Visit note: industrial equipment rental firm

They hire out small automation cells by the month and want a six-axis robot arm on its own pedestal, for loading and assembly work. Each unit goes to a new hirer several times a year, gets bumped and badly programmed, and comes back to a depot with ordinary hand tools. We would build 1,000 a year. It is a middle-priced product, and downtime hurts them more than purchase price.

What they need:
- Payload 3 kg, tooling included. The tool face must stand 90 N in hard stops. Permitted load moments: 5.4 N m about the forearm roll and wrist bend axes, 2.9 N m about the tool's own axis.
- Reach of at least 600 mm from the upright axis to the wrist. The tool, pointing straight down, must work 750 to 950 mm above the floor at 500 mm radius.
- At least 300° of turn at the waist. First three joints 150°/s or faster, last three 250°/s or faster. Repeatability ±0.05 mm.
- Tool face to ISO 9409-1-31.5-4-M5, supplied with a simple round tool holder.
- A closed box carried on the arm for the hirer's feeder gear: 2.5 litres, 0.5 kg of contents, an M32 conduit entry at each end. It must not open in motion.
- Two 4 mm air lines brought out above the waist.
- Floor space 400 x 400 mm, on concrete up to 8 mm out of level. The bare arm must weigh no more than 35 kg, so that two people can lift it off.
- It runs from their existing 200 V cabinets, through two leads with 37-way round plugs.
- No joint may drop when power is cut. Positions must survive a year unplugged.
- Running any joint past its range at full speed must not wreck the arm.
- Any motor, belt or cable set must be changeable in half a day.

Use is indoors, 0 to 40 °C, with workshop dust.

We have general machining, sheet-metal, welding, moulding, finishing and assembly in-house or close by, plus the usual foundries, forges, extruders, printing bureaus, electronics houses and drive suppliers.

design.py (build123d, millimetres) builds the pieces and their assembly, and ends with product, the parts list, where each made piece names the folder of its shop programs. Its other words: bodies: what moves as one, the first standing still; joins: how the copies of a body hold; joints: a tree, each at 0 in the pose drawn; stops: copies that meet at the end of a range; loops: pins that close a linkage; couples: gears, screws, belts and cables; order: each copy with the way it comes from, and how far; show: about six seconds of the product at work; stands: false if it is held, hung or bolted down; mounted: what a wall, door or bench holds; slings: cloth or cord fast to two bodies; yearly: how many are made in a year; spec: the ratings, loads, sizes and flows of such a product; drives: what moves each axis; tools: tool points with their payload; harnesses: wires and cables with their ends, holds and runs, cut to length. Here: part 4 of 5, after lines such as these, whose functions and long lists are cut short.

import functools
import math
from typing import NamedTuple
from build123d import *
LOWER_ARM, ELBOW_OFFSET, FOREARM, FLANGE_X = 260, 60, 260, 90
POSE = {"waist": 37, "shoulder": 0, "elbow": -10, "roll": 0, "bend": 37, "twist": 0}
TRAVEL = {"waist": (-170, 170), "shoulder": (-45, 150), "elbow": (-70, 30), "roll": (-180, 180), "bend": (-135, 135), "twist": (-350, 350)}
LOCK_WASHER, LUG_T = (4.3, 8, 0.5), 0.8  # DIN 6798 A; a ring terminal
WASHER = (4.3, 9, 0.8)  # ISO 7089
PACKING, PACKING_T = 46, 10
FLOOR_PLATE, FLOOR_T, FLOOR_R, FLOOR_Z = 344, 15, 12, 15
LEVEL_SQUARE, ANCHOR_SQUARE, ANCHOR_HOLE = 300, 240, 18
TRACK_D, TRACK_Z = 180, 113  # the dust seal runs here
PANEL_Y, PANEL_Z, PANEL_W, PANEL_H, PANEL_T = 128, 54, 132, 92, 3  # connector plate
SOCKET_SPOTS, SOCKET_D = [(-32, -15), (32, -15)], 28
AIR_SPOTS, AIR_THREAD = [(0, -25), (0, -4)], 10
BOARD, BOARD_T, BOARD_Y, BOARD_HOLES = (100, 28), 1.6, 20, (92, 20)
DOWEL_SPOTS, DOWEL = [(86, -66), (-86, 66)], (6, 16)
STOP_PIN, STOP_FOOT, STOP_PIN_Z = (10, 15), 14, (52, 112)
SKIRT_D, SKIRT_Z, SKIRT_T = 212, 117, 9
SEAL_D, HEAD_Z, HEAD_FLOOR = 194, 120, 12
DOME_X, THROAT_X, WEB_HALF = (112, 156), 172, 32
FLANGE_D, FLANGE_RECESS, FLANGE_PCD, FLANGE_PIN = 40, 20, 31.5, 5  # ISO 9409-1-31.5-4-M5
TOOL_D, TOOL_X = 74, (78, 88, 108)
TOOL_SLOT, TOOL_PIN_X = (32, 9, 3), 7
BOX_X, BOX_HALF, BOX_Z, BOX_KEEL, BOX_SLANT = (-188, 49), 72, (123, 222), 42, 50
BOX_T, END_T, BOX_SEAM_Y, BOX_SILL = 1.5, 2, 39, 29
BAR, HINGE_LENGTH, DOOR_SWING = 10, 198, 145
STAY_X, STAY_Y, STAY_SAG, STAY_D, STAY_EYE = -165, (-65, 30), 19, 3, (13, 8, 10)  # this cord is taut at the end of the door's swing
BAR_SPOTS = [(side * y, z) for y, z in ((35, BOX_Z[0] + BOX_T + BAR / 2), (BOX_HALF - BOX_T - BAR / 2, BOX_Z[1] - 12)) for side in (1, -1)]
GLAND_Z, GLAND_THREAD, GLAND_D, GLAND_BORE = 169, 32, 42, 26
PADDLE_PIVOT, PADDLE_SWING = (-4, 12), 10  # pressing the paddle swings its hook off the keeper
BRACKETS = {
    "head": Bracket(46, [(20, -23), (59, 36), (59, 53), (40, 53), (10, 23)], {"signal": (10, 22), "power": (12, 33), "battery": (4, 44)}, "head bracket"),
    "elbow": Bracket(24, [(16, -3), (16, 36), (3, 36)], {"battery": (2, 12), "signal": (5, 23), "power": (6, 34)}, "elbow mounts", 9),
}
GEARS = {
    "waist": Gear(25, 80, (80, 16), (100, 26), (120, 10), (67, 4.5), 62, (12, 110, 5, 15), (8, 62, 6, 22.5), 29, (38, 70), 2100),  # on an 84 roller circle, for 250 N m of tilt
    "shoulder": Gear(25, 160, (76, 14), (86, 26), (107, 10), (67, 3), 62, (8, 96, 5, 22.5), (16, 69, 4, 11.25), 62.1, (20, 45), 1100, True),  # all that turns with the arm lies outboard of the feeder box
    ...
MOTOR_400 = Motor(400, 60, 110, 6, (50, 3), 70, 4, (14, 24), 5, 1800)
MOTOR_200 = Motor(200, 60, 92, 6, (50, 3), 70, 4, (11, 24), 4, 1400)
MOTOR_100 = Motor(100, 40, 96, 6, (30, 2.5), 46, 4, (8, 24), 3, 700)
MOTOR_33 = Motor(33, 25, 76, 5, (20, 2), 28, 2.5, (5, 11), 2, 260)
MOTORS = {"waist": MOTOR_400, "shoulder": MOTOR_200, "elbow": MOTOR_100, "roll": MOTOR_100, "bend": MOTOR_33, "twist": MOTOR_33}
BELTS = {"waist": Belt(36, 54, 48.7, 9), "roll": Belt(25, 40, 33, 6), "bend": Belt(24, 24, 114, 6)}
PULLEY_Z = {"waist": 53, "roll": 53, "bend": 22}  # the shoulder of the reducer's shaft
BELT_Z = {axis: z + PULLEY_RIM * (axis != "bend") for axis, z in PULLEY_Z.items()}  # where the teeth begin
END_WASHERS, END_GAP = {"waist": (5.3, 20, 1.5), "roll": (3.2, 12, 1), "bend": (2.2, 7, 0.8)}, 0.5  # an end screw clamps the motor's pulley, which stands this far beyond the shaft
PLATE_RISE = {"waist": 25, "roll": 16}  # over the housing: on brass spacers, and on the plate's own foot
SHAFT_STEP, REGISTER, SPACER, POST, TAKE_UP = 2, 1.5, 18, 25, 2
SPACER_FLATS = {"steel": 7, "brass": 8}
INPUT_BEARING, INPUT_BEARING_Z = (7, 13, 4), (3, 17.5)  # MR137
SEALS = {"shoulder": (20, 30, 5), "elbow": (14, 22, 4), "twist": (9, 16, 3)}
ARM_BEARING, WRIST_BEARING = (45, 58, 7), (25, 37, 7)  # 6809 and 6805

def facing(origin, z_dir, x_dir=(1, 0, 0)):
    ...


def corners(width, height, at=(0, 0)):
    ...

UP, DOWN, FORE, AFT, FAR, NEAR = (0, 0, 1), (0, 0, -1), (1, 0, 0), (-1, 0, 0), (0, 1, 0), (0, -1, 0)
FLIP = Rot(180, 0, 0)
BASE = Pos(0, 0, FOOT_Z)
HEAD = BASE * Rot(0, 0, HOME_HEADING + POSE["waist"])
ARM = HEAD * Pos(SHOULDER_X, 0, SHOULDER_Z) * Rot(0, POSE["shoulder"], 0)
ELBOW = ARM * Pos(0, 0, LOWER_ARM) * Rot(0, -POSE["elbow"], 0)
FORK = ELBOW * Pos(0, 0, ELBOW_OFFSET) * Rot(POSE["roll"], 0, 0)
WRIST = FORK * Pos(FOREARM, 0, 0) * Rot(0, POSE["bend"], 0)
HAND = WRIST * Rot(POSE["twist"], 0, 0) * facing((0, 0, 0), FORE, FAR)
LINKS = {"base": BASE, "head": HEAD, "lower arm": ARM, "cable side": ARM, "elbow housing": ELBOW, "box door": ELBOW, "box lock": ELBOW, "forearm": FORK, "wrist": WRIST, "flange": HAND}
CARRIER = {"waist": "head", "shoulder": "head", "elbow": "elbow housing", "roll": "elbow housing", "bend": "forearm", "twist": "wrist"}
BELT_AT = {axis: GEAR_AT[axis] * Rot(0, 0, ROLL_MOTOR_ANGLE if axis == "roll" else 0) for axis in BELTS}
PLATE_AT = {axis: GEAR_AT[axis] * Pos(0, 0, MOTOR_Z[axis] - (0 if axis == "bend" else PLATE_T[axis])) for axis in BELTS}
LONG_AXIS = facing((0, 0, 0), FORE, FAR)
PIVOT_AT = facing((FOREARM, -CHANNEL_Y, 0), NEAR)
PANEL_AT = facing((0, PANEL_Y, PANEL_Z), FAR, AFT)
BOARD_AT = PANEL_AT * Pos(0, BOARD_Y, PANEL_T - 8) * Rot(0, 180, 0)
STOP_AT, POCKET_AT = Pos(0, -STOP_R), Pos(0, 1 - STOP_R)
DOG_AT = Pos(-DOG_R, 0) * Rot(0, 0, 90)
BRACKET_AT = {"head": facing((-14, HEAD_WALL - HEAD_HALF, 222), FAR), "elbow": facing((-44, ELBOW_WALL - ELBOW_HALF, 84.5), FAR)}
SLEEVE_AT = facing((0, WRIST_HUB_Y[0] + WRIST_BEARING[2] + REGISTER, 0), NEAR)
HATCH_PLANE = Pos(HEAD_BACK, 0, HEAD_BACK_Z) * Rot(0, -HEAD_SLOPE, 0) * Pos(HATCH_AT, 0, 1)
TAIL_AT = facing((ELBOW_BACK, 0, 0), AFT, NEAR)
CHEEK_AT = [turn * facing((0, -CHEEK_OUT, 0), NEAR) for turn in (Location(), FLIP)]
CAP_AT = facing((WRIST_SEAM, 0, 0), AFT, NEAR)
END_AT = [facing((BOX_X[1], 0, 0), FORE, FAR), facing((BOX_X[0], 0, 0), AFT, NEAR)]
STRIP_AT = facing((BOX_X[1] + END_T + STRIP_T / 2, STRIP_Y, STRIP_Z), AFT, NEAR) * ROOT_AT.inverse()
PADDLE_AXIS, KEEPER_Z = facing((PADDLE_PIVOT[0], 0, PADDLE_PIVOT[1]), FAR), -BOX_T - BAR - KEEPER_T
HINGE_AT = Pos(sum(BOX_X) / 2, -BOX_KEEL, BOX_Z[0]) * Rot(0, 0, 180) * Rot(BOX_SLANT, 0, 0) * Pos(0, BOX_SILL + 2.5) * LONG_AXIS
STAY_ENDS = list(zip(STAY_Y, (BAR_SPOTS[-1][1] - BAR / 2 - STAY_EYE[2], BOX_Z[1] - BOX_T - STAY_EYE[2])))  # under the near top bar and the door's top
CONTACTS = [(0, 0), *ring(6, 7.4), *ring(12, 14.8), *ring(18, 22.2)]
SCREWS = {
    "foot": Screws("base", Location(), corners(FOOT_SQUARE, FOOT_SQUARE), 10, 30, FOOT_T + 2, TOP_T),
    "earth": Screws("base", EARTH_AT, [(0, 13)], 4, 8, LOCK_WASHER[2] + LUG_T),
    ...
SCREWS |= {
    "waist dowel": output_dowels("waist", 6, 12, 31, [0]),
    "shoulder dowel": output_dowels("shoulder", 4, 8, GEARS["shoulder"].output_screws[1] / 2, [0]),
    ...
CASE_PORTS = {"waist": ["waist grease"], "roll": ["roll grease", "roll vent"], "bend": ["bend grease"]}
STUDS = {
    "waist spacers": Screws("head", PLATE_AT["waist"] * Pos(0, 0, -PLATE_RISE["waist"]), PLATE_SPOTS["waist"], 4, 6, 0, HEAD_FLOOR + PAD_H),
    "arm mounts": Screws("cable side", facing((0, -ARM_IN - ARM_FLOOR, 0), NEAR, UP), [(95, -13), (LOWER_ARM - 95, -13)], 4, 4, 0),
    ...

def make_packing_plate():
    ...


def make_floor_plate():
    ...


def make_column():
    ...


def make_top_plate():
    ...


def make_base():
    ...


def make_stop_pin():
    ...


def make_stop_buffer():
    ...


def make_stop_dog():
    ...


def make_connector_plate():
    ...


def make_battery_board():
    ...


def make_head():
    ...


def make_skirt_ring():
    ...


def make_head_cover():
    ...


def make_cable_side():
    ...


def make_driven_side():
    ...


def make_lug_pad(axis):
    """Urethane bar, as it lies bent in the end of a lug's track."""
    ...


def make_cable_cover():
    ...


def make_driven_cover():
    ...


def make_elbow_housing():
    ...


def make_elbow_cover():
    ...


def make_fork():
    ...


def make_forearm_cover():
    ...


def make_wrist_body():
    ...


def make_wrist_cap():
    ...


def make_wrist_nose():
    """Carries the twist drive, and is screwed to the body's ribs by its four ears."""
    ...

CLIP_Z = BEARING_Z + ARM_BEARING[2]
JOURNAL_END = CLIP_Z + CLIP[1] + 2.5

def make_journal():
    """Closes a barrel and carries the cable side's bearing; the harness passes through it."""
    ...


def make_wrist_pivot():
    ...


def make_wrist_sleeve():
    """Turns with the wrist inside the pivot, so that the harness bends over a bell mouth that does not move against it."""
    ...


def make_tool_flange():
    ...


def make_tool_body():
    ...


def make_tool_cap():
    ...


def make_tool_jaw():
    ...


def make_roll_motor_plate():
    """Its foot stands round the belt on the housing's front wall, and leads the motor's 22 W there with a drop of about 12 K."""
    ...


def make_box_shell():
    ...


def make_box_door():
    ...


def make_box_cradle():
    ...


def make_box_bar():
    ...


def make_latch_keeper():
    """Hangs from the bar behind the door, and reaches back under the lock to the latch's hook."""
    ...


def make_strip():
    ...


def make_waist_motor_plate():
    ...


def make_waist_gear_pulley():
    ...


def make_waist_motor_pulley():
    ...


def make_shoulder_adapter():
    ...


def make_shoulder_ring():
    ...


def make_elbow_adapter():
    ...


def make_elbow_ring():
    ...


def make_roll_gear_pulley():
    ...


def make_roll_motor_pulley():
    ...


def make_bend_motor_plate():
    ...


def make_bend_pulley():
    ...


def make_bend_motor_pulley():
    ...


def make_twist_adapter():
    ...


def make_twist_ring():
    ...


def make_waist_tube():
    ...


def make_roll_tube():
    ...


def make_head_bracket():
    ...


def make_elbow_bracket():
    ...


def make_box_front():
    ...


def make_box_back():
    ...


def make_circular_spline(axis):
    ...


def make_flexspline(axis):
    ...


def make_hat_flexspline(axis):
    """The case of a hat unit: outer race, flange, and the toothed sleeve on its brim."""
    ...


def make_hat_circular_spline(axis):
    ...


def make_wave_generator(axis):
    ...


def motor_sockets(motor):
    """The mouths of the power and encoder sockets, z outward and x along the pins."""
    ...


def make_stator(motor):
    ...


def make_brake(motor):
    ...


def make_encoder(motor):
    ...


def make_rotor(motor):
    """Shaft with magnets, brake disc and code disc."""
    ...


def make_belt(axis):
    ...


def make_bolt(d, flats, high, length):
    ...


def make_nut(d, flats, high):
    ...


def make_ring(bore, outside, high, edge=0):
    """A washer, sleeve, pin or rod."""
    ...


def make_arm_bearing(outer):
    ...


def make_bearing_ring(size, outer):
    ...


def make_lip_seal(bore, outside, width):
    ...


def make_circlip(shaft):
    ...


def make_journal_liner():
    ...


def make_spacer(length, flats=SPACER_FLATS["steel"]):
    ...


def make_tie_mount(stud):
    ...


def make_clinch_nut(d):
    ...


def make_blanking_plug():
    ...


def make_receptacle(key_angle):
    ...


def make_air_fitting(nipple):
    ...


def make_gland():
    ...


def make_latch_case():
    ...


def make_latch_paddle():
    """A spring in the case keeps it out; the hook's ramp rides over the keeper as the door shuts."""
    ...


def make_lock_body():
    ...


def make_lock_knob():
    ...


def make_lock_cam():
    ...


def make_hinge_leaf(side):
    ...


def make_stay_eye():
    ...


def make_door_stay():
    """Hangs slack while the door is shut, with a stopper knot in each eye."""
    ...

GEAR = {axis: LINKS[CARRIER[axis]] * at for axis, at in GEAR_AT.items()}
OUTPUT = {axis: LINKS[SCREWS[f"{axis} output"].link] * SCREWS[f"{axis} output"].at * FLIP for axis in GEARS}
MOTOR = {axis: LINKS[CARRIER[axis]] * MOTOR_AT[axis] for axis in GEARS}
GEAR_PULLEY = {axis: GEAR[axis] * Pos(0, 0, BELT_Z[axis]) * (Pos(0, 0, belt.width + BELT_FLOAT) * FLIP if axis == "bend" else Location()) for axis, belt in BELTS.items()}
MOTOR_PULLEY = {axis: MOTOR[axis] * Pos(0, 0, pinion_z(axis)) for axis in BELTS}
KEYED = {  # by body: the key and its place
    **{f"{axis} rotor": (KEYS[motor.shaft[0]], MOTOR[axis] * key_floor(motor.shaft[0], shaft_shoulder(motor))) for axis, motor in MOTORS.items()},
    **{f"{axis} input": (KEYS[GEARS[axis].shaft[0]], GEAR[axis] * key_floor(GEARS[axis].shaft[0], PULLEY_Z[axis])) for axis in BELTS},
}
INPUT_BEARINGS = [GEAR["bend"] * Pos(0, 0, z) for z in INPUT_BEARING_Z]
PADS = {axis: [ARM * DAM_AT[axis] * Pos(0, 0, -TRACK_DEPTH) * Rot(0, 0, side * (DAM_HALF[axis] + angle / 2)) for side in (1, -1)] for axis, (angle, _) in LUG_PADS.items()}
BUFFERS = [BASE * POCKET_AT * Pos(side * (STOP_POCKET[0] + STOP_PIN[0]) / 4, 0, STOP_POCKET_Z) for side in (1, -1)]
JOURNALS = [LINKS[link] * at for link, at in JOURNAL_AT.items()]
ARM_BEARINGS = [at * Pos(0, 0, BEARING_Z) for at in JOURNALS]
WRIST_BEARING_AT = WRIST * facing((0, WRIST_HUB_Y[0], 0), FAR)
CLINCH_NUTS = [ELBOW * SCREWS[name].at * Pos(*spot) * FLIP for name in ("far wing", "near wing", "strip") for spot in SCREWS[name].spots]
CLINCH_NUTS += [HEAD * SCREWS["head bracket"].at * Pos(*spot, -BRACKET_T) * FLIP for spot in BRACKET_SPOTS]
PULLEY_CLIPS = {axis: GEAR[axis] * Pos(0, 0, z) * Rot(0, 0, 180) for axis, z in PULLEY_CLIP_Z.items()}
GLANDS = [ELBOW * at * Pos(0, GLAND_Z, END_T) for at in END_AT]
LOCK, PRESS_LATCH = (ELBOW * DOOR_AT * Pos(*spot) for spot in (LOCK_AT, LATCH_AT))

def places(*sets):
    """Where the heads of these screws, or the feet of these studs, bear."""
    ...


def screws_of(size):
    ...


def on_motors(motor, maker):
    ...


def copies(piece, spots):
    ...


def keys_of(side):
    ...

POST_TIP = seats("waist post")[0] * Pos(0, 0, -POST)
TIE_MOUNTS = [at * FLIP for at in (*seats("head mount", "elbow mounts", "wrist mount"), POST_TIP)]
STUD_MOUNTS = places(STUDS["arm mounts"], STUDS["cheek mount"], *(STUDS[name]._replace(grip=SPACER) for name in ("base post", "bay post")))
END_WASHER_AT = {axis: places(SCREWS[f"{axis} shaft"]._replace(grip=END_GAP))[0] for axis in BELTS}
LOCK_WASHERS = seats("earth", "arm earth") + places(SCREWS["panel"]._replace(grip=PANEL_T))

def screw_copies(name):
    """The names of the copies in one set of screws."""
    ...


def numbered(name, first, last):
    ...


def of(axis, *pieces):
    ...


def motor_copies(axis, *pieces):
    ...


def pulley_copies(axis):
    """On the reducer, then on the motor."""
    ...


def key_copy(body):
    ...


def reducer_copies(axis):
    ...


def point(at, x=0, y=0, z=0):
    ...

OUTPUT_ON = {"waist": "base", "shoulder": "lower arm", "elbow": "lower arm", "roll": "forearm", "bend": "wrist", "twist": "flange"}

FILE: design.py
def bodies():
    groups = {
        "base": ["Base-1"],
        "head": ["Head-1", "Head cover-1", "Skirt ring-1", "Waist seal-1", "Journal-1", "Arm bearing inner-1", "Circlip-1", "Air fitting-3", "Air nipple-1",
                 *numbered("Motor spacer", 1, 4), "Tie post-1", "Tie mount-1", "Tie mount-5", "Stop dog-1", "Journal liner-1", "Head bracket-1", *numbered("Clinch nut", 7, 8)],
        "lower arm": ["Driven side-1", "Driven cover-1", *numbered("Shoulder pad", 1, 2), *numbered("Elbow pad", 1, 2)],
        "cable side": ["Cable side-1", "Cable cover-1", "Arm bearing outer-1", "Arm bearing outer-2", "Stud mount-1", "Stud mount-2", "Earth lock washer-2"],
        "elbow housing": ["Elbow housing-1", "Elbow cover-1", "Journal-2", "Arm bearing inner-2", "Circlip-2", "Journal liner-2", "Elbow bracket-1", *numbered("Slot washer", 1, 3),
                          "Tie mount-2", "Tie mount-3", "Box cradle-1", "Box shell-1", "Box front-1", "Box back-1", *numbered("Box bar", 1, 4), *numbered("Clinch nut", 1, 6), "Strip-1",
                          "Gland-1", "Gland-2", "Gland nut-1", "Gland nut-2", "Fixed leaf-1", "Stay eye-1", "Door stay-1", "Latch keeper-1"],
        "box door": ["Box door-1", "Door leaf-1", "Latch case-1", "Lock body-1", "Stay eye-2", *numbered("Door nut", 1, 2)],
        "box lock": ["Lock knob-1", "Lock cam-1"],
        "box latch": ["Latch paddle-1"],
        "forearm": ["Fork-1", "Forearm cover-1", "Forearm cover-2", "Blanking plug-1", "Roll tube-1", "Wrist pivot-1", "Wrist bearing inner-1", "Stud mount-3",
                    "Spacer-2", "Stud mount-5", *numbered("Input bearing outer", 1, 2)],
        "wrist": ["Wrist body-1", "Wrist nose-1", "Wrist cap-1", "Wrist bearing outer-1", "Wrist sleeve-1", "Tie mount-4"],
        "flange": ["Tool flange-1", "Tool body-1", "Tool cap-1", "Flange pin-1", "Tool pin-1", "Tool jaw-1"],
    }
    for axis, gear in GEARS.items():
        groups[CARRIER[axis]] += of(axis, gear.members[0], *(("motor plate", "belt") if axis in BELTS else ("adapter", "ring", "seal")))
        groups[CARRIER[axis]] += motor_copies(axis, "Stator", "Brake", "Encoder")
        groups[OUTPUT_ON[axis]] += of(axis, gear.members[1])
        groups[f"{axis} rotor"] = motor_copies(axis, "Rotor") + screw_copies(f"{axis} shaft") + (of(axis, "motor pulley", "end washer") if axis in BELTS else of(axis, "wave generator"))
        if axis in BELTS:
            groups[f"{axis} input"] = of(axis, "wave generator", "circlip") + pulley_copies(axis)[:1]
    groups["bend input"] += numbered("Input bearing inner", 1, 2)
    for body in KEYED:
        groups[body].append(key_copy(body))
    for name, screws in SCREWS.items():
        if not name.endswith(" shaft"):
            groups[screws.link] += screw_copies(name)
    return groups


def way(at, direction=UP):
    return [round(v, 7) for v in (at * Pos(*direction)).position - at.position]


def hinge(name, on, moves, at, direction=UP, **more):
    return {"name": name, "type": "hinge", "on": on, "moves": moves, "at": point(at), "axis": way(at, direction), **more}


AXES = {  # on, moves, which way it turns about its reducer's z
    "waist": ("base", "head", UP), "shoulder": ("head", "lower arm", DOWN), "elbow": ("lower arm", "elbow housing", UP),
    "roll": ("elbow housing", "forearm", DOWN), "bend": ("forearm", "wrist", UP), "twist": ("wrist", "flange", DOWN),
}
JOINTS = [
    *(hinge(axis, on, moves, GEAR[axis], sense, range=[end - POSE[axis] for end in TRAVEL[axis]]) for axis, (on, moves, sense) in AXES.items()),
    hinge("cable side", "head", "cable side", ARM_BEARINGS[0], DOWN),
    *(hinge(f"{axis} input", CARRIER[axis], f"{axis} input", GEAR[axis] * Pos(0, 0, PULLEY_Z[axis]), AXES[axis][2]) for axis in BELTS),
    *(hinge(f"{axis} rotor", CARRIER[axis], f"{axis} rotor", MOTOR[axis]) | {"axis": way(GEAR[axis], AXES[axis][2])} for axis in AXES),
    hinge("door", "elbow housing", "box door", ELBOW * HINGE_AT, DOWN, range=[0, DOOR_SWING], after={"lock": 90, "latch": PADDLE_SWING}, holds_by="hand"),
    hinge("lock", "box door", "box lock", LOCK, range=[0, 90], holds_by=["Lock body-1", "Lock knob-1"]),
    hinge("latch", "box door", "box latch", PRESS_LATCH * PADDLE_AXIS, range=[0, PADDLE_SWING], holds_by="hand"),
]
COUPLES = [
    *({"follows": f"{axis} {'input' if axis in BELTS else 'rotor'}", "drive": axis, "ratio": gear.ratio + 1 if gear.hat else gear.ratio * (1 if CARRIER[axis] == AXES[axis][1] else -1),
       "between": of(axis, "wave generator", gear.members[1]), "unit": True} for axis, gear in GEARS.items()),
    *({"follows": f"{axis} rotor", "drive": f"{axis} input", "between": pulley_copies(axis)[::-1], "belt": of(axis, "belt")[0]} for axis in BELTS),
]

# The reducers' teeth and bearings are inside the units. With 3 kg, full speed in 0.25 s takes at most 100, 118, 40, 7, 5 and 1.2 N m.
# Rated and peak N m at the joint, and degrees a second. Each torque is the lesser of the reducer's rating and what the motor leaves:
# motor torque x ratio x 0.72, or for the hollow shafts (input torque - drag) x ratio x 0.85, with a drag of 0.5 N m at the waist (95 out) and 0.27 at the roll (10.3).
# The motors give 1.27 (400 W), 0.64 (200 W), 0.32 (100 W) and 0.105 N m (33 W), and three times that at peak; none runs over 5000 rpm.
RATINGS = {"waist": (63, 137, 210), "shoulder": (67, 176, 170), "elbow": (27, 82, 225), "roll": (9.2, 27, 300), "bend": (7, 18, 300), "twist": (3.7, 11, 420)}


# Order of assembly

def put(names, at=Location(), direction=UP, travel=60):
    return {"put": [names] if isinstance(names, str) else list(names), "from": way(at, direction), "travel": travel}


def screw_in(name):
    screws = SCREWS[name]
    return put(screw_copies(name), LINKS[screws.link] * screws.at, UP, screws.length + 1)


def group(name, first, *steps):
    return {"group": name, "steps": [{"put": [first] if isinstance(first, str) else first}, *steps]}


def key_in(body):
    return put(key_copy(body), KEYED[body][1], UP, 20)


def keyed_motor(axis):
    return group(f"keyed {axis} motor", motor_copies(axis), key_in(f"{axis} rotor"))


def belt_groups(axis):
    """A reducer and a motor, each with its key; the bend reducer's pulley follows its belt."""
    wheel, pinion = pulley_copies(axis)
    return (group(f"{axis} reducer", reducer_copies(axis), *map(screw_in, CASE_PORTS[axis]), key_in(f"{axis} input"), *[put(wheel, GEAR[axis]), put(of(axis, "circlip"), GEAR[axis])] * (axis != "bend")),
            group(f"{axis} motor", of(axis, "motor plate"), keyed_motor(axis), put(f"@keyed {axis} motor", MOTOR[axis], DOWN), screw_in(f"{axis} motor"),
                  put(pinion, MOTOR[axis]), put(of(axis, "end washer"), MOTOR[axis]), screw_in(f"{axis} shaft")))


def direct_drive(axis):
    return [group(f"{axis} drive", of(axis, "adapter"), put(of(axis, "seal"), GEAR[axis]), keyed_motor(axis), put(f"@keyed {axis} motor", GEAR[axis]), screw_in(f"{axis} motor"),
                  put(reducer_copies(axis), GEAR[axis], DOWN), screw_in(f"{axis} shaft") | {"travel": 40}),
            put(f"@{axis} drive", GEAR[axis], DOWN, 160), put(of(axis, "ring"), GEAR[axis], DOWN), screw_in(f"{axis} flange")]


ORDER = [
    {"put": numbered("Packing plate", 1, 4) + numbered("Anchor", 1, 4)},
    group("pedestal", "Floor plate-1", put("Column-1"), put("Top plate-1"), put(numbered("Foot dowel", 1, 2)), put(numbered("Lock nut", 1, 4)), put(numbered("Levelling bolt", 1, 4))),
    put("@pedestal"), put(numbered("Anchor washer", 1, 4)), put(numbered("Anchor nut", 1, 4)),
    group("waist", "Head-1", screw_in("waist case dowel"), screw_in("shoulder case dowel"), put("Stop dog-1", HEAD, DOWN), screw_in("waist dog"),
          belt_groups("waist")[0], put("@waist reducer", HEAD, DOWN), screw_in("waist flange"),
          put("Waist seal-1", HEAD, DOWN), put("Skirt ring-1", HEAD, DOWN), screw_in("skirt"),
          group("foot", "Base-1", screw_in("waist dowel"), put("Stop pin-1", travel=80), put(numbered("Stop buffer", 1, 2)), put("Waist tube-1"),
                put("Spacer-1", BASE, DOWN, 90), put("Stud mount-4", BASE, DOWN)),
          put("@foot", BASE, DOWN, 110), screw_in("waist output") | {"travel": 90}),
    put("@waist"), *({"put": names[k:k + 2], "path": [[0, 0, 35], [0, side * 100, 0]]} for names in (numbered("Foot washer", 1, 4), screw_copies("foot")) for k, side in ((0, -1), (2, 1))),
    put(numbered("Motor spacer", 1, 4), travel=220), put("Waist belt-1", travel=220), belt_groups("waist")[1], put("@waist motor", travel=220),
    screw_in("waist plate") | {"travel": 200}, put(["Air nipple-1", "Air fitting-3"], HEAD, NEAR),
    group("head bracket", "Head bracket-1", put(numbered("Clinch nut", 7, 8), HEAD, FAR)),
    {"put": ["@head bracket"], "path": [way(HEAD, (0, 15, 0)), way(HEAD, (0, 0, 140))]}, screw_in("head bracket"),
    group("waist post", "Tie post-1", put("Tie mount-5", HEAD, NEAR)), {"put": ["@waist post"], "path": [way(HEAD, (0, -15, 0)), way(HEAD, (0, 0, 100))]}, screw_in("waist post"),
    {"put": ["Tie mount-1"], "path": [way(HEAD, (0, 20, 14)), way(HEAD, (0, 0, 100))]}, screw_in("head mount"),
    group("panel", "Connector plate-1", put(numbered("Standoff", 1, 4), direction=FAR), put(["Power receptacle-1", "Signal receptacle-1", "Air fitting-1", "Air fitting-2"], direction=FAR),
          screw_in("sockets"), put(numbered("Bulkhead nut", 1, 2), direction=NEAR), put("Battery board-1", direction=NEAR), screw_in("board")),
    *direct_drive("shoulder"), put("Journal-1", HEAD, NEAR), screw_in("shoulder journal"),
    put("Earth lock washer-1", direction=FAR), screw_in("earth") | {"travel": 50},
    put("@panel", direction=FAR), put(numbered("Earth lock washer", 3, 6), direction=FAR), screw_in("panel"),
    group("driven side", "Driven side-1", screw_in("shoulder dowel"), screw_in("elbow dowel"), put(numbered("Shoulder pad", 1, 2) + numbered("Elbow pad", 1, 2), ARM, NEAR)),
    put("@driven side", ARM, FAR), screw_in("shoulder output"), screw_in("shoulder grease"),
    group("elbow", "Elbow housing-1", screw_in("elbow case dowel"), screw_in("roll case dowel"), *direct_drive("elbow"), put("Journal-2", ELBOW, NEAR), screw_in("elbow journal"),
          belt_groups("roll")[0], put("@roll reducer", ELBOW, FORE), screw_in("roll flange"),
          put("Roll belt-1", ELBOW, AFT, 120), belt_groups("roll")[1], put("@roll motor", ELBOW, AFT, 120),
          put(numbered("Slot washer", 1, 3), ELBOW, AFT, 100), screw_in("roll plate") | {"travel": 100},
          *({"put": names, "path": [way(ELBOW, (0, 3, 0)), way(ELBOW, (-60, 0, 0))]} for names in (["Elbow bracket-1"], numbered("Tie mount", 2, 3))), screw_in("elbow mounts")),
    put("@elbow", ELBOW, NEAR), screw_in("elbow output"), screw_in("elbow grease"),
    group("cable side", "Cable side-1", put(["Arm bearing inner-1", "Arm bearing outer-1"], ARM, NEAR), put(["Arm bearing inner-2", "Arm bearing outer-2"], ARM, NEAR),
          put(["Stud mount-1", "Stud mount-2"], ARM, NEAR)),
    put("@cable side", ARM, NEAR), put(["Circlip-1", "Circlip-2"], ARM, NEAR), put(numbered("Journal liner", 1, 2), ARM, NEAR),
    group("fork", "Fork-1", screw_in("roll dowel") | {"travel": 50}, screw_in("bend case dowel") | {"travel": 20}, put("Roll tube-1", FORK, AFT), put("Stud mount-3", FORK, NEAR)),
    put("@fork", FORK, FORE, 100), screw_in("roll output") | {"travel": 230}, put("Blanking plug-1", FORK, FORE, 140), put("Spacer-2", FORK, NEAR, 100), put("Stud mount-5", FORK, NEAR, 100),
    group("wrist", "Wrist body-1", put("Tie mount-4", WRIST, AFT), screw_in("wrist mount"), put("Wrist nose-1", WRIST, FORE), screw_in("wrist nose"), screw_in("twist case dowel")),
    put("@wrist", FORK, FORE, 130), belt_groups("bend")[0], put("@bend reducer", FORK, FAR), screw_in("bend flange"),
    screw_in("bend dowel") | {"from": way(FORK, NEAR), "travel": 80}, screw_in("bend output") | {"travel": 80},
    put("Wrist sleeve-1", FORK, NEAR), put(["Wrist bearing inner-1", "Wrist bearing outer-1"], FORK, NEAR), put("Wrist pivot-1", FORK, NEAR), screw_in("pivot"),
    belt_groups("bend")[1], put("@bend motor", FORK, FAR, 100), put("Bend belt-1", FORK, FAR), put("Bend pulley-1", FORK, FAR), put("Bend circlip-1", FORK, FAR), screw_in("bend plate"),
    *direct_drive("twist"), group("flange", "Tool flange-1", screw_in("twist dowel")), put("@flange", HAND),
    screw_in("twist output") | {"travel": 40}, screw_in("twist grease") | {"travel": 40},
    put("Earth lock washer-2", ARM, NEAR), screw_in("arm earth"),
    put("Head cover-1", HEAD * HATCH_PLANE), screw_in("hatch"), put("Elbow cover-1", ELBOW, AFT), screw_in("tail") | {"travel": 40},
    put("Driven cover-1", ARM, FAR), screw_in("driven cover"), put("Cable cover-1", ARM, NEAR), screw_in("cable cover"),
    put("Forearm cover-1", FORK, NEAR), screw_in("near cheek"), put("Forearm cover-2", FORK, FAR), screw_in("far cheek"),
    {"put": ["Wrist cap-1"], "path": [way(WRIST, (-14, 0, 0)), way(WRIST, (-20, 0, 80))]},
    *({"put": screw_copies("wrist cap")[k:k + 2], "path": [way(WRIST, (-12, 0, 0)), way(FORK, (0, 0, side * 70))]} for k, side in ((0, -1), (2, 1))),
    group("tool", "Tool body-1", put("Flange pin-1", HAND, DOWN)), put("@tool", HAND), screw_in("tool"),
    group("tool cap", "Tool cap-1", put("Tool pin-1", HAND), put("Tool jaw-1", HAND), screw_in("jaw")), put("@tool cap", HAND), screw_in("tool cap"),
    put("Box cradle-1", ELBOW), screw_in("cradle"),
    group("box", "Box shell-1", *({"put": numbered("Clinch nut", k + 1, k + 2), "path": [way(CLINCH_NUTS[k], (0, 0, 10)), way(ELBOW, (130, 0, 0))]} for k in (0, 2)),
          put(numbered("Box bar", 1, 3), ELBOW, FORE, 250), put(["Fixed leaf-1", "Door leaf-1"], ELBOW, FORE, 250),
          group("door", "Box door-1", put(numbered("Door nut", 1, 2), ELBOW, FAR, 130), put("Stay eye-2", ELBOW, DOWN)), put("@door", ELBOW, NEAR, 130),
          put(["Latch case-1", "Latch paddle-1"], ELBOW, NEAR), screw_in("latch"), put(["Lock body-1", "Lock knob-1"], ELBOW, NEAR),
          put("Lock cam-1", ELBOW, FAR, 20), screw_in("lock"), group("door bar", "Box bar-4", put("Latch keeper-1", ELBOW, FAR)), put("@door bar", ELBOW, FORE, 250),
          put("Stay eye-1", ELBOW, AFT), {"put": ["Door stay-1"], "in_place": "tied"},
          group("box front", "Box front-1", put(["Clinch nut-5", "Clinch nut-6"], ELBOW, AFT), put("Gland-1", ELBOW, FORE), put("Gland nut-1", ELBOW, AFT),
                put("Strip-1", ELBOW, FORE), screw_in("strip")),
          put("@box front", ELBOW, FORE), screw_in("front end"),
          group("box back", "Box back-1", put("Gland-2", ELBOW, AFT), put("Gland nut-2", ELBOW, FORE)), put("@box back", ELBOW, AFT), screw_in("rear end")),
    put("@box", ELBOW), screw_in("far wing"), screw_in("near wing"),
]


# Wiring. All supplies come from the cabinet, which fuses them, and whose stop circuit cuts the amplifiers and drops the brakes.
#   Power receptacle: for each motor U, V, W (200 V; 2.8 A at 400 W, 1.6 A at 200 W, 0.9 A at 100 W, 0.5 A at 33 W), earth, and its brake (24 V, 0.3 A);
#                     its last contact earths the base. The motors' AWG20 cores earth the links (0.07 ohm to the wrist), and the elbow's loops through a lug on the cable side
#   Signal receptacle: for each encoder two wires for 5 V (0.15 A), a screened, twisted pair for its data, and a frame-ground contact for the screen
#   Battery board J1: 3.6 V (20 uA) to each encoder, behind a fuse, a diode and 100 ohms
# There are three harnesses, each ending at two motors. They part at latching plugs on brackets in the head and the elbow, over which a new belt passes.
# At every joint the fine PTFE wires lie loose and greased, so that each moves by itself. In the hollow shafts they twist.
# At shoulder, elbow and bend they are coiled round the axis, and wind and unwind like a clock spring: under 400 degrees a metre, where the data pair bears 900.

PHASES = {400: ("AWG20", 2.8), 200: ("AWG22", 1.6), 100: ("AWG24", 0.9), 33: ("AWG26", 0.5)}
DATA_PAIR = {"kind": "2x0.05 screened twisted pair PTFE robot cable", "d": 2}  # without an outer sheath: two cores of 0.7, a served screen of 0.1 and a skin of 0.2
LOOMS = {"Base": "Journal-1", "Arm": "Journal liner-2", "Wrist": "Bend pulley-1"}  # each is laid after this piece
PARTINGS = [("head", HEAD), ("elbow", ELBOW)]


def tie(copy, link, at, along):
    return {"tie": copy, "at": point(link, *at), "along": way(link, along)}


def led(link, *spots):
    return [point(link, *spot) for spot in spots]


def coil(link, first, step, *turns):
    """Points round a link's y axis, a step of degrees apart: the radius and y of each."""
    return [point(link * Rot(0, -first - k * step, 0), r, y) for k, (r, y) in enumerate(turns)]


def plug_end(copy, plug, mouth, out=UP, **more):
    return {"on": copy, "by": plug, "at": point(mouth), "out": way(mouth, out), "row": way(mouth, FORE), **more}


def lug_end(number, link):
    copy, washer = f"Earth lock washer-{number}", LOCK_WASHERS[number - 1]
    return {"on": copy, "after": copy, "by": "ring M4", "at": point(washer, z=LOCK_WASHER[2]), "out": way(link, DOWN), "row": way(washer)}


def harness(name, ends, holds, runs, wires=(), cables=()):
    """Adds the plugs and cores of two motors, and those that go on to the next harness."""
    names, wires, cables = list(LOOMS), list(wires), list(cables)
    stage = names.index(name)
    for parting, own, other, out in ((stage - 1, "", "_on", UP), (stage, "_on", "", DOWN)):
        if 0 <= parting < len(PARTINGS):
            bracket, link = PARTINGS[parting]
            for kind, (pins, height) in BRACKETS[bracket].plugs.items():
                mouth = link * BRACKET_AT[bracket] * facing((0, 0, height), FORE, NEAR)
                ends[kind + own] = plug_end(*of(bracket, "bracket"), f"Micro-Fit 2x{pins}", mouth, out, mates=f"{names[parting + bool(own)]}.{kind}{other}")
    for k, axis in enumerate(list(MOTORS)[2 * stage:]):
        (size, amps), letter = PHASES[MOTORS[axis].watts], "SLURBT"[2 * stage + k]
        motor, encoder, backup, place = (f"{axis}_motor", f"{axis}_encoder", f"{axis}_encoder", 0) if k < 2 else ("power_on", "signal_on", "battery_on", k - 2)
        if k < 2:
            later = {"after": "Twist ring-1"} if axis == "twist" else {}
            for end, plug, piece, socket in zip((motor, encoder), ("Micro-Fit 2x3", "JST GH 8"), ("Brake", "Encoder"), motor_sockets(MOTORS[axis])):
                ends[end] = plug_end(motor_copies(axis, piece)[0], plug, MOTOR[axis] * socket, keyed="axis letter on a sleeve, and lead length", **later)
        power = [("U", size, "red", amps), ("V", size, "white", amps), ("W", size, "blue", amps), ("PE", "AWG20", "green-yellow", 0), ("BK+", "AWG26", "yellow", 0.3), ("BK-", "AWG26", "grey", 0.3)]
        for pin, (net, gauge, colour, load) in enumerate(power, 1):
            stops = [f"power.{6 * k + pin}", *["earth.1"] * ((name, axis, net) == ("Arm", "elbow", "PE")), f"{motor}.{6 * place + pin}"]
            wires += [[f"{letter}_{net}", start, end, f"{gauge} PTFE flex {colour}", load] for start, end in zip(stops, stops[1:])]
        for pin, net, colour in ((1, "VBAT", "orange"), (2, "GND", "brown")):
            wires.append([net, f"battery.{2 * k + pin}", f"{backup}.{pin + (2 if k < 2 else 2 * place)}", f"AWG28 PTFE flex {colour}", 0.001])
        for pin, net, colour in ((1, "5V", "pink"), (2, "0V", "black")):
            wires.append([f"{letter}_{net}", f"signal.{5 * k + pin}", f"{encoder}.{5 * place + pin}", f"AWG26 PTFE flex {colour}", 0.15])
        cores = [[f"{letter}_{net}", str(5 * k + pin), str(pin + (2 if k < 2 else 5 * place)), colour, load] for pin, net, colour, load in ((3, "PS+", "blue", 0.02), (4, "PS-", "white", 0.02), (5, "FG", "screen", 0))]
        cables.append(DATA_PAIR | {"from": "signal", "to": encoder, "cores": cores})
    return {"name": name, "after": LOOMS[name], "ends": ends, "holds": holds, "runs": runs, "wires": wires, "cables": cables}


def base_harness():
    """Soldered to the connector plate on the bench, and threaded up the waist."""
    ends = {"battery": {"board": "Battery board-1", "ref": "J1"}, "earth": lug_end(1, BASE)}
    for name, spot in zip(("power", "signal"), SOCKET_SPOTS):
        back = BASE * PANEL_AT * Pos(*spot, PANEL_T - 12)
        ends[name] = {"on": f"{name.capitalize()} receptacle-1", "by": "solder", "at": point(back), "out": way(back, DOWN), "pins": {str(k): point(back, *pin) for k, pin in enumerate(CONTACTS, 1)}}
    fittings = zip(("inlet_1", "inlet_2", "outlet_1", "outlet_2"), ("Air fitting-1", "Air fitting-2", "Air nipple-1", "Air fitting-3"), places(STUDS["air inlets"], STUDS["air outlets"]))
    ends |= {name: {"on": copy, "by": "fitting", "at": point(at, z=-14), "out": way(at, DOWN)} for name, copy, at in fittings}
    holds = {
        "base": tie("Stud mount-4", BASE, (0, 43, 35), NEAR),
        "waist": tie("Tie mount-5", HEAD, (-14, 11, 208), UP),
        "head": tie("Tie mount-1", HEAD, (72, -40.5, 267.5), FORE),
    }
    runs = [
        ["power", 125, *led(BASE, (38, 96, 30), (40, 76, 22), (18, 78, 22), (4, 68, 32)), "base"],
        ["power", 110, *led(BASE, (46, 100, 34), (52, 76, 36), (36, 70, 44), (30, 92, 50)), "earth"],
        ["signal", 125, *led(BASE, (-38, 96, 30), (-40, 76, 22), (-18, 78, 22), (-3, 68, 32)), "base"],
        ["inlet_1", 120, *led(BASE, (6, 102, 26), (26, 96, 38), (26, 76, 48), (4, 66, 40)), "base"],
        ["inlet_2", 120, *led(BASE, (-6, 102, 52), (-28, 96, 52), (-28, 76, 46), (-3, 66, 40)), "base"],
        ["battery", 126, *led(BASE, (42, 104, 58), (46, 84, 56), (24, 72, 56), (4, 66, 48)), "base"],
        ["base", 345, *led(BASE, (10, 22, 33), (42, 6, 28), (44, -28, 24), (10, -36, 28), (0, 0, 70), (0, 0, 155)), "waist"],
        ["waist", 48, *led(HEAD, (-11, 8, 232)), "waist_motor"],
        ["waist", 78, *led(HEAD, (-10, 9, 252)), "waist_encoder"],
        ["waist", 150, *led(HEAD, (-22, 20, 232), (-42, 22, 220), (-44, 0, 203), (-27, -22, 198)), "outlet_1"],
        ["waist", 150, *led(HEAD, (-22, 20, 226), (-40, 22, 208), (-36, 6, 178), (-27, -20, 170)), "outlet_2"],
        ["waist", 120, *led(HEAD, (-22, 10, 232), (-46, 4, 227), (-53, -18, 222), (-38, -31, 222)), "signal_on"],
        ["waist", 100, *led(HEAD, (-22, 10, 232), (-42, 5, 230), (-47, -10, 224), (-36, -20, 222)), "power_on"],
        ["waist", 70, *led(HEAD, (-21, 10, 229), (-36, 6, 227), (-35, -7, 222)), "battery_on"],
        ["waist", 148, *led(HEAD, (-13, 8, 238), (-3, -10, 255), (16, -34, 260), (44, -40, 266)), "head"],
        ["head", 60, *led(HEAD, (90, -36, 272), (94, -25, 287)), "shoulder_motor"],
        ["head", 58, *led(HEAD, (92, -42, 274), (100, -44, 288)), "shoulder_encoder"],
    ]
    hoses = [{"kind": "PU hose 4x2.5", "d": 4, "from": f"inlet_{k}", "to": f"outlet_{k}"} for k in (1, 2)]
    return harness("Base", ends, holds, runs, [["PE", f"power.{len(CONTACTS)}", "earth.1", "AWG18 green-yellow", 0]], hoses)


def arm_harness():
    holds = {
        "head": tie("Tie mount-1", HEAD, (72, -38.2, 260), FORE),
        "arm_low": tie("Stud mount-1", ARM, (13, -97.8, 95), UP),
        "arm_high": tie("Stud mount-2", ARM, (13, -97.8, LOWER_ARM - 95), UP),
        "elbow": tie("Tie mount-2", ELBOW, (-36, -37.4, 55), AFT),
    }
    runs = [
        ["signal", 97, *led(HEAD, (18, -39, 226)), "head"],
        ["power", 102, *led(HEAD, (6, -26, 224), (18, -36, 232)), "head"],
        ["battery", 108, *led(HEAD, (5, -16, 225), (17, -34, 238)), "head"],
        ["head", 480, *led(HEAD, (108, -41, 258)), *coil(ARM, -90, 60, (34, -47), (33, -58), (28, -61), (22, -62), (17, -64), (13, -69), (12, -76), (12, -83), (12, -90), (15, -95), (19, -97), (21, -98), (22, -98), (23, -98)),
         *led(ARM, (22, -98, 30)), "arm_low"],
        ["arm_low", 71, "arm_high"],
        ["arm_low", 52, *led(ARM, (20, -99, 112), (25, -92, 124)), "earth"],
        ["arm_high", 460, *led(ARM, (23, -98, LOWER_ARM - 30)),
         *coil(ELBOW, 30, 60, (25, -98), (25, -98), (24, -98), (21, -97), (16, -95), (13, -90), (13, -83), (13, -76), (14, -69), (19, -64), (26, -61), (32, -59), (36, -52)),
         *led(ELBOW, (16, -44, 40), (-8, -38, 53)), "elbow"],
        ["elbow", 85, *led(ELBOW, (-54, -38, 54), (-58, -28, 48), (-44, -25, 42)), "elbow_motor"],
        ["elbow", 100, *led(ELBOW, (-58, -40, 56), (-66, -42, 46), (-54, -45, 36), (-34, -45, 32)), "elbow_encoder"],
        ["elbow", 105, *led(ELBOW, (-58, -32, 48), (-62, -4, 36), (-54, 22, 32)), "roll_motor"],
        ["elbow", 112, *led(ELBOW, (-60, -32, 50), (-72, -6, 39), (-73, 20, 35)), "roll_encoder"],
        ["elbow", 76, *led(ELBOW, (-58, -42, 57), (-71, -45, 72), (-63, -43, 84)), "battery_on"],
        ["elbow", 80, *led(ELBOW, (-58, -41, 57), (-73, -40, 73), (-63, -32, 84)), "signal_on"],
        ["elbow", 90, *led(ELBOW, (-60, -41, 57), (-76, -34, 73), (-65, -22, 84)), "power_on"],
    ]
    return harness("Arm", {"earth": lug_end(2, ARM)}, holds, runs)


def wrist_harness():
    """Threaded before the twist drive goes in, while its plugs can pass the pivot."""
    holds = {
        "roll": tie("Tie mount-3", ELBOW, (-36, -38.8, 67), AFT),
        "bay": tie("Stud mount-5", FORK, (111, -1.2, 0), FORE),
        "cheek": tie("Stud mount-3", FORK, (184, -49.9, -14), FORE),
        "wrist": tie("Tie mount-4", WRIST, (-38, -5.4, 19.8), AFT),
    }
    runs = [
        ["battery", 62, *led(ELBOW, (-22, -43, 85), (-12, -44, 77), (-21, -41, 67)), "roll"],
        ["signal", 80, *led(ELBOW, (-20, -28, 87), (-5, -28, 83), (-5, -38, 67), (-20, -40, 65)), "roll"],
        ["power", 72, *led(ELBOW, (-21, -20, 84), (-9, -27, 76), (-20, -37, 67)), "roll"],
        ["roll", 280, *led(ELBOW, (-62, -37, 67), (-80, -20, 63), (-60, -2, 60)), *led(FORK, (12, 0, 0), (95, 0, 0)), "bay"],
        ["bay", 90, *led(FORK, (126, -12, -3), (125, -40, -8), (136, -51, -7)), "bend_motor"],
        ["bay", 95, *led(FORK, (126, -12, 0), (124, -40, 4), (134, -52, 5)), "bend_encoder"],
        ["bay", 115, *led(FORK, (126, -12, -6), (128, -36, -17), (150, -48, -19)), "cheek"],
        ["cheek", 408, *led(FORK, (225, -50, -21)), *coil(FORK * Pos(FOREARM, 0), -90, 45, *[(23, -51)] * 5),
         *led(FORK, (210, -49, 24), (187, -47, 8), (206, -45, -13), (243, -47, -14), (260, -44, -7), (264, -33, -4)), *led(WRIST, (1, -18, 9), (-7, -12, 18), (-20, -7, 20)), "wrist"],
        ["wrist", 45, *led(WRIST, (-52, -6, 18), (-58, -5, 9)), "twist_motor"],
        ["wrist", 50, *led(WRIST, (-52, -5, 19), (-59, 1, 8)), "twist_encoder"],
    ]
    return harness("Wrist", {}, holds, runs)


if __name__ == "__main__":
    assembly = Compound(children=[
        *copies(make_packing_plate(), [Pos(*spot) for spot in corners(LEVEL_SQUARE, LEVEL_SQUARE)]),  # Packing plate
        Pos(0, 0, FLOOR_Z) * make_floor_plate(),  # Floor plate-1
        Pos(0, 0, FLOOR_Z + FLOOR_T) * make_column(),  # Column-1
        BASE * make_top_plate(),  # Top plate-1
        *copies(make_bolt(16, 24, 10, 45), [Pos(x, y, PACKING_T + 45) for x, y in corners(LEVEL_SQUARE, LEVEL_SQUARE)]),  # Levelling bolt
        *copies(make_nut(16, 24, 14.8), [Pos(x, y, FLOOR_Z + FLOOR_T) * Rot(0, 0, 30) for x, y in corners(LEVEL_SQUARE, LEVEL_SQUARE)]),  # Lock nut
        *copies(make_ring(0, 10, 54, 0.6), [Pos(*spot) for spot in corners(ANCHOR_SQUARE, ANCHOR_SQUARE)]),  # Anchor
        *copies(make_ring(10.5, 34, 3), [Pos(x, y, FLOOR_Z + FLOOR_T) for x, y in corners(ANCHOR_SQUARE, ANCHOR_SQUARE)]),  # Anchor washer
        *copies(make_nut(10, 16, 8.4), [Pos(x, y, FLOOR_Z + FLOOR_T + 3) for x, y in corners(ANCHOR_SQUARE, ANCHOR_SQUARE)]),  # Anchor nut
        *copies(make_ring(0, *DOWEL, 0.6), [BASE * Pos(x, y, -DOWEL[1] / 2) for x, y in DOWEL_SPOTS]),  # Foot dowel
        BASE * make_base(),  # Base-1
        *copies(make_ring(10.5, 18, 2), [at * Pos(0, 0, -2) for at in places(SCREWS["foot"])]),  # Foot washer
        BASE * STOP_AT * facing((0, STOP_PIN[1] / 2, STOP_PIN_Z[0] + STOP_FOOT / 2), NEAR) * make_stop_pin(),  # Stop pin-1
        *copies(make_stop_buffer(), BUFFERS),  # Stop buffer
        HEAD * DOG_AT * make_stop_dog(),  # Stop dog-1
        BASE * PANEL_AT * make_connector_plate(),  # Connector plate-1
        BASE * PANEL_AT * Pos(*SOCKET_SPOTS[0], PANEL_T) * make_receptacle(90),  # Power receptacle-1
        BASE * PANEL_AT * Pos(*SOCKET_SPOTS[1], PANEL_T) * make_receptacle(150),  # Signal receptacle-1
        *copies(make_nut(AIR_THREAD, 13, 3.5), [BASE * PANEL_AT * Pos(*spot) * FLIP for spot in AIR_SPOTS]),  # Bulkhead nut
        *copies(make_ring(3, 4.2, 8), [BASE * PANEL_AT * Pos(x, y, PANEL_T) * FLIP for x, y in corners(*BOARD_HOLES, (0, BOARD_Y))]),  # Standoff
        BASE * BOARD_AT * make_battery_board(),  # Battery board-1
        *copies(make_air_fitting(False), places(STUDS["air inlets"]) + places(STUDS["air outlets"])[1:]),  # Air fitting
        places(STUDS["air outlets"])[0] * make_air_fitting(True),  # Air nipple-1

        HEAD * make_head(),  # Head-1
        HEAD * HATCH_PLANE * make_head_cover(),  # Head cover-1
        HEAD * SCREWS["skirt"].at * make_skirt_ring(),  # Skirt ring-1
        HEAD * Pos(0, 0, HEAD_Z) * FLIP * make_lip_seal(TRACK_D, SEAL_D, HEAD_Z - SKIRT_Z),  # Waist seal-1
        *copies(make_journal(), JOURNALS),  # Journal
        *copies(make_arm_bearing(False), ARM_BEARINGS),  # Arm bearing inner
        *copies(make_arm_bearing(True), ARM_BEARINGS),  # Arm bearing outer
        *copies(make_circlip(ARM_BEARING[0]), [at * Pos(0, 0, CLIP_Z) for at in JOURNALS]),  # Circlip
        *copies(make_journal_liner(), [at * Pos(0, 0, JOURNAL_END) for at in JOURNALS]),  # Journal liner
        HEAD * BRACKET_AT["head"] * make_head_bracket(),  # Head bracket-1
        ELBOW * BRACKET_AT["elbow"] * make_elbow_bracket(),  # Elbow bracket-1
        ARM * make_driven_side(),  # Driven side-1
        ARM * make_driven_cover(),  # Driven cover-1
        *copies(make_lug_pad("shoulder"), PADS["shoulder"]),  # Shoulder pad
        *copies(make_lug_pad("elbow"), PADS["elbow"]),  # Elbow pad
        ARM * make_cable_side(),  # Cable side-1
        ARM * make_cable_cover(),  # Cable cover-1
        ELBOW * make_elbow_housing(),  # Elbow housing-1
        ELBOW * TAIL_AT * make_elbow_cover(),  # Elbow cover-1
        FORK * make_fork(),  # Fork-1
        *copies(make_forearm_cover(), [FORK * at for at in CHEEK_AT]),  # Forearm cover
        FORK * LONG_AXIS * Pos(0, 0, THROAT_X) * make_blanking_plug(),  # Blanking plug-1
        FORK * PIVOT_AT * make_wrist_pivot(),  # Wrist pivot-1
        WRIST_BEARING_AT * make_bearing_ring(WRIST_BEARING, False),  # Wrist bearing inner-1
        WRIST_BEARING_AT * make_bearing_ring(WRIST_BEARING, True),  # Wrist bearing outer-1
        WRIST * make_wrist_body(),  # Wrist body-1
        WRIST * SLEEVE_AT * make_wrist_sleeve(),  # Wrist sleeve-1
        WRIST * LONG_AXIS * make_wrist_nose(),  # Wrist nose-1
        WRIST * CAP_AT * make_wrist_cap(),  # Wrist cap-1
        HAND * make_tool_flange(),  # Tool flange-1
        HAND * make_tool_body(),  # Tool body-1
        HAND * make_tool_cap(),  # Tool cap-1
        HAND * Pos(FLANGE_PCD / 2, 0, FLANGE_X - 6) * make_ring(0, FLANGE_PIN, 10, 0.5),  # Flange pin-1
        HAND * Pos(TOOL_PIN_X, 0, TOOL_X[2] - 7) * make_ring(0, FLANGE_PIN, 18, 0.5),  # Tool pin-1
        HAND * SCREWS["jaw"].at * make_tool_jaw(),  # Tool jaw-1
        GEAR["waist"] * make_circular_spline("waist"),  # Waist circular spline-1
        OUTPUT["waist"] * make_flexspline("waist"),  # Waist flexspline-1
        GEAR["waist"] * make_wave_generator("waist"),  # Waist wave generator-1
        HEAD * PLATE_AT["waist"] * make_waist_motor_plate(),  # Waist motor plate-1
        HEAD * BELT_AT["waist"] * Pos(0, 0, BELT_Z["waist"]) * make_belt("waist"),  # Waist belt-1
        GEAR_PULLEY["waist"] * make_waist_gear_pulley(),  # Waist gear pulley-1
        MOTOR_PULLEY["waist"] * make_waist_motor_pulley(),  # Waist motor pulley-1
        PULLEY_CLIPS["waist"] * make_circlip(GEARS["waist"].shaft[0]),  # Waist circlip-1
        END_WASHER_AT["waist"] * make_ring(*END_WASHERS["waist"]),  # Waist end washer-1
        GEAR["shoulder"] * make_hat_flexspline("shoulder"),  # Shoulder flexspline-1
        OUTPUT["shoulder"] * make_hat_circular_spline("shoulder"),  # Shoulder circular spline-1
        GEAR["shoulder"] * make_wave_generator("shoulder"),  # Shoulder wave generator-1
        GEAR["shoulder"] * make_shoulder_adapter(),  # Shoulder adapter-1
        GEAR["shoulder"] * make_shoulder_ring(),  # Shoulder ring-1
        MOTOR["shoulder"] * Pos(0, 0, MOTORS["shoulder"].pilot[1] + 1) * make_lip_seal(*SEALS["shoulder"]),  # Shoulder seal-1
        GEAR["elbow"] * make_circular_spline("elbow"),  # Elbow circular spline-1
        OUTPUT["elbow"] * make_flexspline("elbow"),  # Elbow flexspline-1
        GEAR["elbow"] * make_wave_generator("elbow"),  # Elbow wave generator-1
        GEAR["elbow"] * make_elbow_adapter(),  # Elbow adapter-1
        GEAR["elbow"] * make_elbow_ring(),  # Elbow ring-1
        MOTOR["elbow"] * Pos(0, 0, MOTORS["elbow"].pilot[1] + 1) * make_lip_seal(*SEALS["elbow"]),  # Elbow seal-1
        GEAR["roll"] * make_circular_spline("roll"),  # Roll circular spline-1
        OUTPUT["roll"] * make_flexspline("roll"),  # Roll flexspline-1
        GEAR["roll"] * make_wave_generator("roll"),  # Roll wave generator-1
        ELBOW * PLATE_AT["roll"] * make_roll_motor_plate(),  # Roll motor plate-1
        ELBOW * BELT_AT["roll"] * Pos(0, 0, BELT_Z["roll"]) * make_belt("roll"),  # Roll belt-1
        GEAR_PULLEY["roll"] * make_roll_gear_pulley(),  # Roll gear pulley-1
        MOTOR_PULLEY["roll"] * make_roll_motor_pulley(),  # Roll motor pulley-1
        PULLEY_CLIPS["roll"] * make_circlip(GEARS["roll"].shaft[0]),  # Roll circlip-1
        END_WASHER_AT["roll"] * make_ring(*END_WASHERS["roll"]),  # Roll end washer-1
        GEAR["bend"] * make_circular_spline("bend"),  # Bend circular spline-1
        OUTPUT["bend"] * make_flexspline("bend"),  # Bend flexspline-1
        GEAR["bend"] * make_wave_generator("bend"),  # Bend wave generator-1
        FORK * PLATE_AT["bend"] * make_bend_motor_plate(),  # Bend motor plate-1
        FORK * BELT_AT["bend"] * Pos(0, 0, BELT_Z["bend"]) * make_belt("bend"),  # Bend belt-1
        GEAR_PULLEY["bend"] * make_bend_pulley(),  # Bend pulley-1
        MOTOR_PULLEY["bend"] * make_bend_motor_pulley(),  # Bend motor pulley-1
        PULLEY_CLIPS["bend"] * make_circlip(GEARS["bend"].shaft[0]),  # Bend circlip-1
        END_WASHER_AT["bend"] * make_ring(*END_WASHERS["bend"]),  # Bend end washer-1
        *copies(make_bearing_ring(INPUT_BEARING, False), INPUT_BEARINGS),  # Input bearing inner
        *copies(make_bearing_ring(INPUT_BEARING, True), INPUT_BEARINGS),  # Input bearing outer
        GEAR["twist"] * make_circular_spline("twist"),  # Twist circular spline-1
        OUTPUT["twist"] * make_flexspline("twist"),  # Twist flexspline-1
        GEAR["twist"] * make_wave_generator("twist"),  # Twist wave generator-1
        GEAR["twist"] * make_twist_adapter(),  # Twist adapter-1
        GEAR["twist"] * make_twist_ring(),  # Twist ring-1
        MOTOR["twist"] * Pos(0, 0, MOTORS["twist"].pilot[1] + 1) * make_lip_seal(*SEALS["twist"]),  # Twist seal-1
        *on_motors(MOTOR_400, make_stator),  # Stator 400 W
        *on_motors(MOTOR_400, make_rotor),  # Rotor 400 W
        *on_motors(MOTOR_400, make_brake),  # Brake 400 W
        *on_motors(MOTOR_400, make_encoder),  # Encoder 400 W
        *on_motors(MOTOR_200, make_stator),  # Stator 200 W
        *on_motors(MOTOR_200, make_rotor),  # Rotor 200 W
        *on_motors(MOTOR_200, make_brake),  # Brake 200 W
        *on_motors(MOTOR_200, make_encoder),  # Encoder 200 W
        *on_motors(MOTOR_100, make_stator),  # Stator 100 W
        *on_motors(MOTOR_100, make_rotor),  # Rotor 100 W
        *on_motors(MOTOR_100, make_brake),  # Brake 100 W
        *on_motors(MOTOR_100, make_encoder),  # Encoder 100 W
        *on_motors(MOTOR_33, make_stator),  # Stator 33 W
        *on_motors(MOTOR_33, make_rotor),  # Rotor 33 W
        *on_motors(MOTOR_33, make_brake),  # Brake 33 W
        *on_motors(MOTOR_33, make_encoder),  # Encoder 33 W
        OUTPUT["waist"] * make_waist_tube(),  # Waist tube-1
        OUTPUT["roll"] * make_roll_tube(),  # Roll tube-1
        *keys_of(2),  # Key 2x2x6
        *keys_of(3),  # Key 3x3x8
        *keys_of(4),  # Key 4x4x10
        *keys_of(5),  # Key 5x5x10
        *copies(make_spacer(SPACER), places(STUDS["base post"], STUDS["bay post"])),  # Spacer
        *copies(make_spacer(PLATE_RISE["waist"], SPACER_FLATS["brass"]), places(STUDS["waist spacers"])),  # Motor spacer
        *copies(make_ring(*WASHER), [at * Pos(0, 0, -WASHER[2]) for at in places(SCREWS["roll plate"])]),  # Slot washer
        POST_TIP * make_spacer(POST),  # Tie post-1
        *copies(make_tie_mount(False), TIE_MOUNTS),  # Tie mount
        *copies(make_tie_mount(True), STUD_MOUNTS),  # Stud mount
        *copies(make_ring(*LOCK_WASHER), LOCK_WASHERS),  # Earth lock washer
        ELBOW * make_box_cradle(),  # Box cradle-1
        ELBOW * make_box_shell(),  # Box shell-1
        ELBOW * make_box_door(),  # Box door-1
        ELBOW * END_AT[0] * make_box_front(),  # Box front-1
        ELBOW * END_AT[1] * make_box_back(),  # Box back-1
        *copies(make_box_bar(), [ELBOW * LONG_AXIS * Pos(y, z, BOX_X[0]) for y, z in BAR_SPOTS]),  # Box bar
        *copies(make_clinch_nut(4), CLINCH_NUTS),  # Clinch nut
        *copies(make_clinch_nut(3), [at * FLIP for at in places(SCREWS["latch"]._replace(grip=0))]),  # Door nut
        ELBOW * STRIP_AT * make_strip(),  # Strip-1
        *copies(make_gland(), GLANDS),  # Gland
        *copies(make_nut(GLAND_THREAD, 41, 9), [at * Pos(0, 0, -END_T - 9) * Rot(0, 0, 30) for at in GLANDS]),  # Gland nut
        ELBOW * HINGE_AT * make_hinge_leaf(-1),  # Fixed leaf-1
        ELBOW * HINGE_AT * make_hinge_leaf(1),  # Door leaf-1
        ELBOW * Pos(STAY_X, 0) * make_door_stay(),  # Door stay-1
        *copies(make_stay_eye(), [ELBOW * Pos(STAY_X, y, z) for y, z in STAY_ENDS]),  # Stay eye
        PRESS_LATCH * make_latch_case(),  # Latch case-1
        PRESS_LATCH * make_latch_paddle(),  # Latch paddle-1
        PRESS_LATCH * Pos(0, 0, KEEPER_Z) * make_latch_keeper(),  # Latch keeper-1
        LOCK * make_lock_body(),  # Lock body-1
        LOCK * make_lock_knob(),  # Lock knob-1
        LOCK * make_lock_cam(),  # Lock cam-1
        *screws_of("ISO4762 M2x5"),  # Cap screw M2x5
        *screws_of("ISO4762 M2x6"),  # Cap screw M2x6
        *screws_of("ISO4762 M2.5x8"),  # Cap screw M2.5x8
        *screws_of("ISO4762 M3x6"),  # Cap screw M3x6
        *screws_of("ISO4762 M3x8"),  # Cap screw M3x8
        *screws_of("ISO4762 M3x10"),  # Cap screw M3x10
        *screws_of("ISO4762 M3x12"),  # Cap screw M3x12
        *screws_of("ISO4762 M3x14"),  # Cap screw M3x14
        *screws_of("ISO4762 M3x16"),  # Cap screw M3x16
        *screws_of("ISO4762 M3x20"),  # Cap screw M3x20
        *screws_of("ISO4762 M4x6"),  # Cap screw M4x6
        *screws_of("ISO4762 M4x8"),  # Cap screw M4x8
        *screws_of("ISO4762 M4x10"),  # Cap screw M4x10
        *screws_of("ISO4762 M4x12"),  # Cap screw M4x12
        *screws_of("ISO4762 M4x16"),  # Cap screw M4x16
        *screws_of("ISO4762 M4x20"),  # Cap screw M4x20
        *screws_of("ISO4762 M4x25"),  # Cap screw M4x25
        *screws_of("ISO4762 M4x30"),  # Cap screw M4x30
        *screws_of("ISO4762 M5x10"),  # Cap screw M5x10
        *screws_of("ISO4762 M5x12"),  # Cap screw M5x12
        *screws_of("ISO4762 M5x20"),  # Cap screw M5x20
        *screws_of("ISO4762 M5x30"),  # Cap screw M5x30
        *screws_of("ISO4762 M6x12"),  # Cap screw M6x12
        *screws_of("ISO4762 M6x16"),  # Cap screw M6x16
        *screws_of("ISO4762 M6x25"),  # Cap screw M6x25
        *screws_of("ISO4762 M10x30"),  # Cap screw M10x30
        *screws_of("ISO7380 M3x8"),  # Button screw M3x8
        *screws_of("ISO7380 M3x10"),  # Button screw M3x10
        *screws_of("ISO7380 M4x8"),  # Button screw M4x8
        *screws_of("ISO7380 M4x12"),  # Button screw M4x12
        *screws_of("ISO7380 M5x12"),  # Button screw M5x12
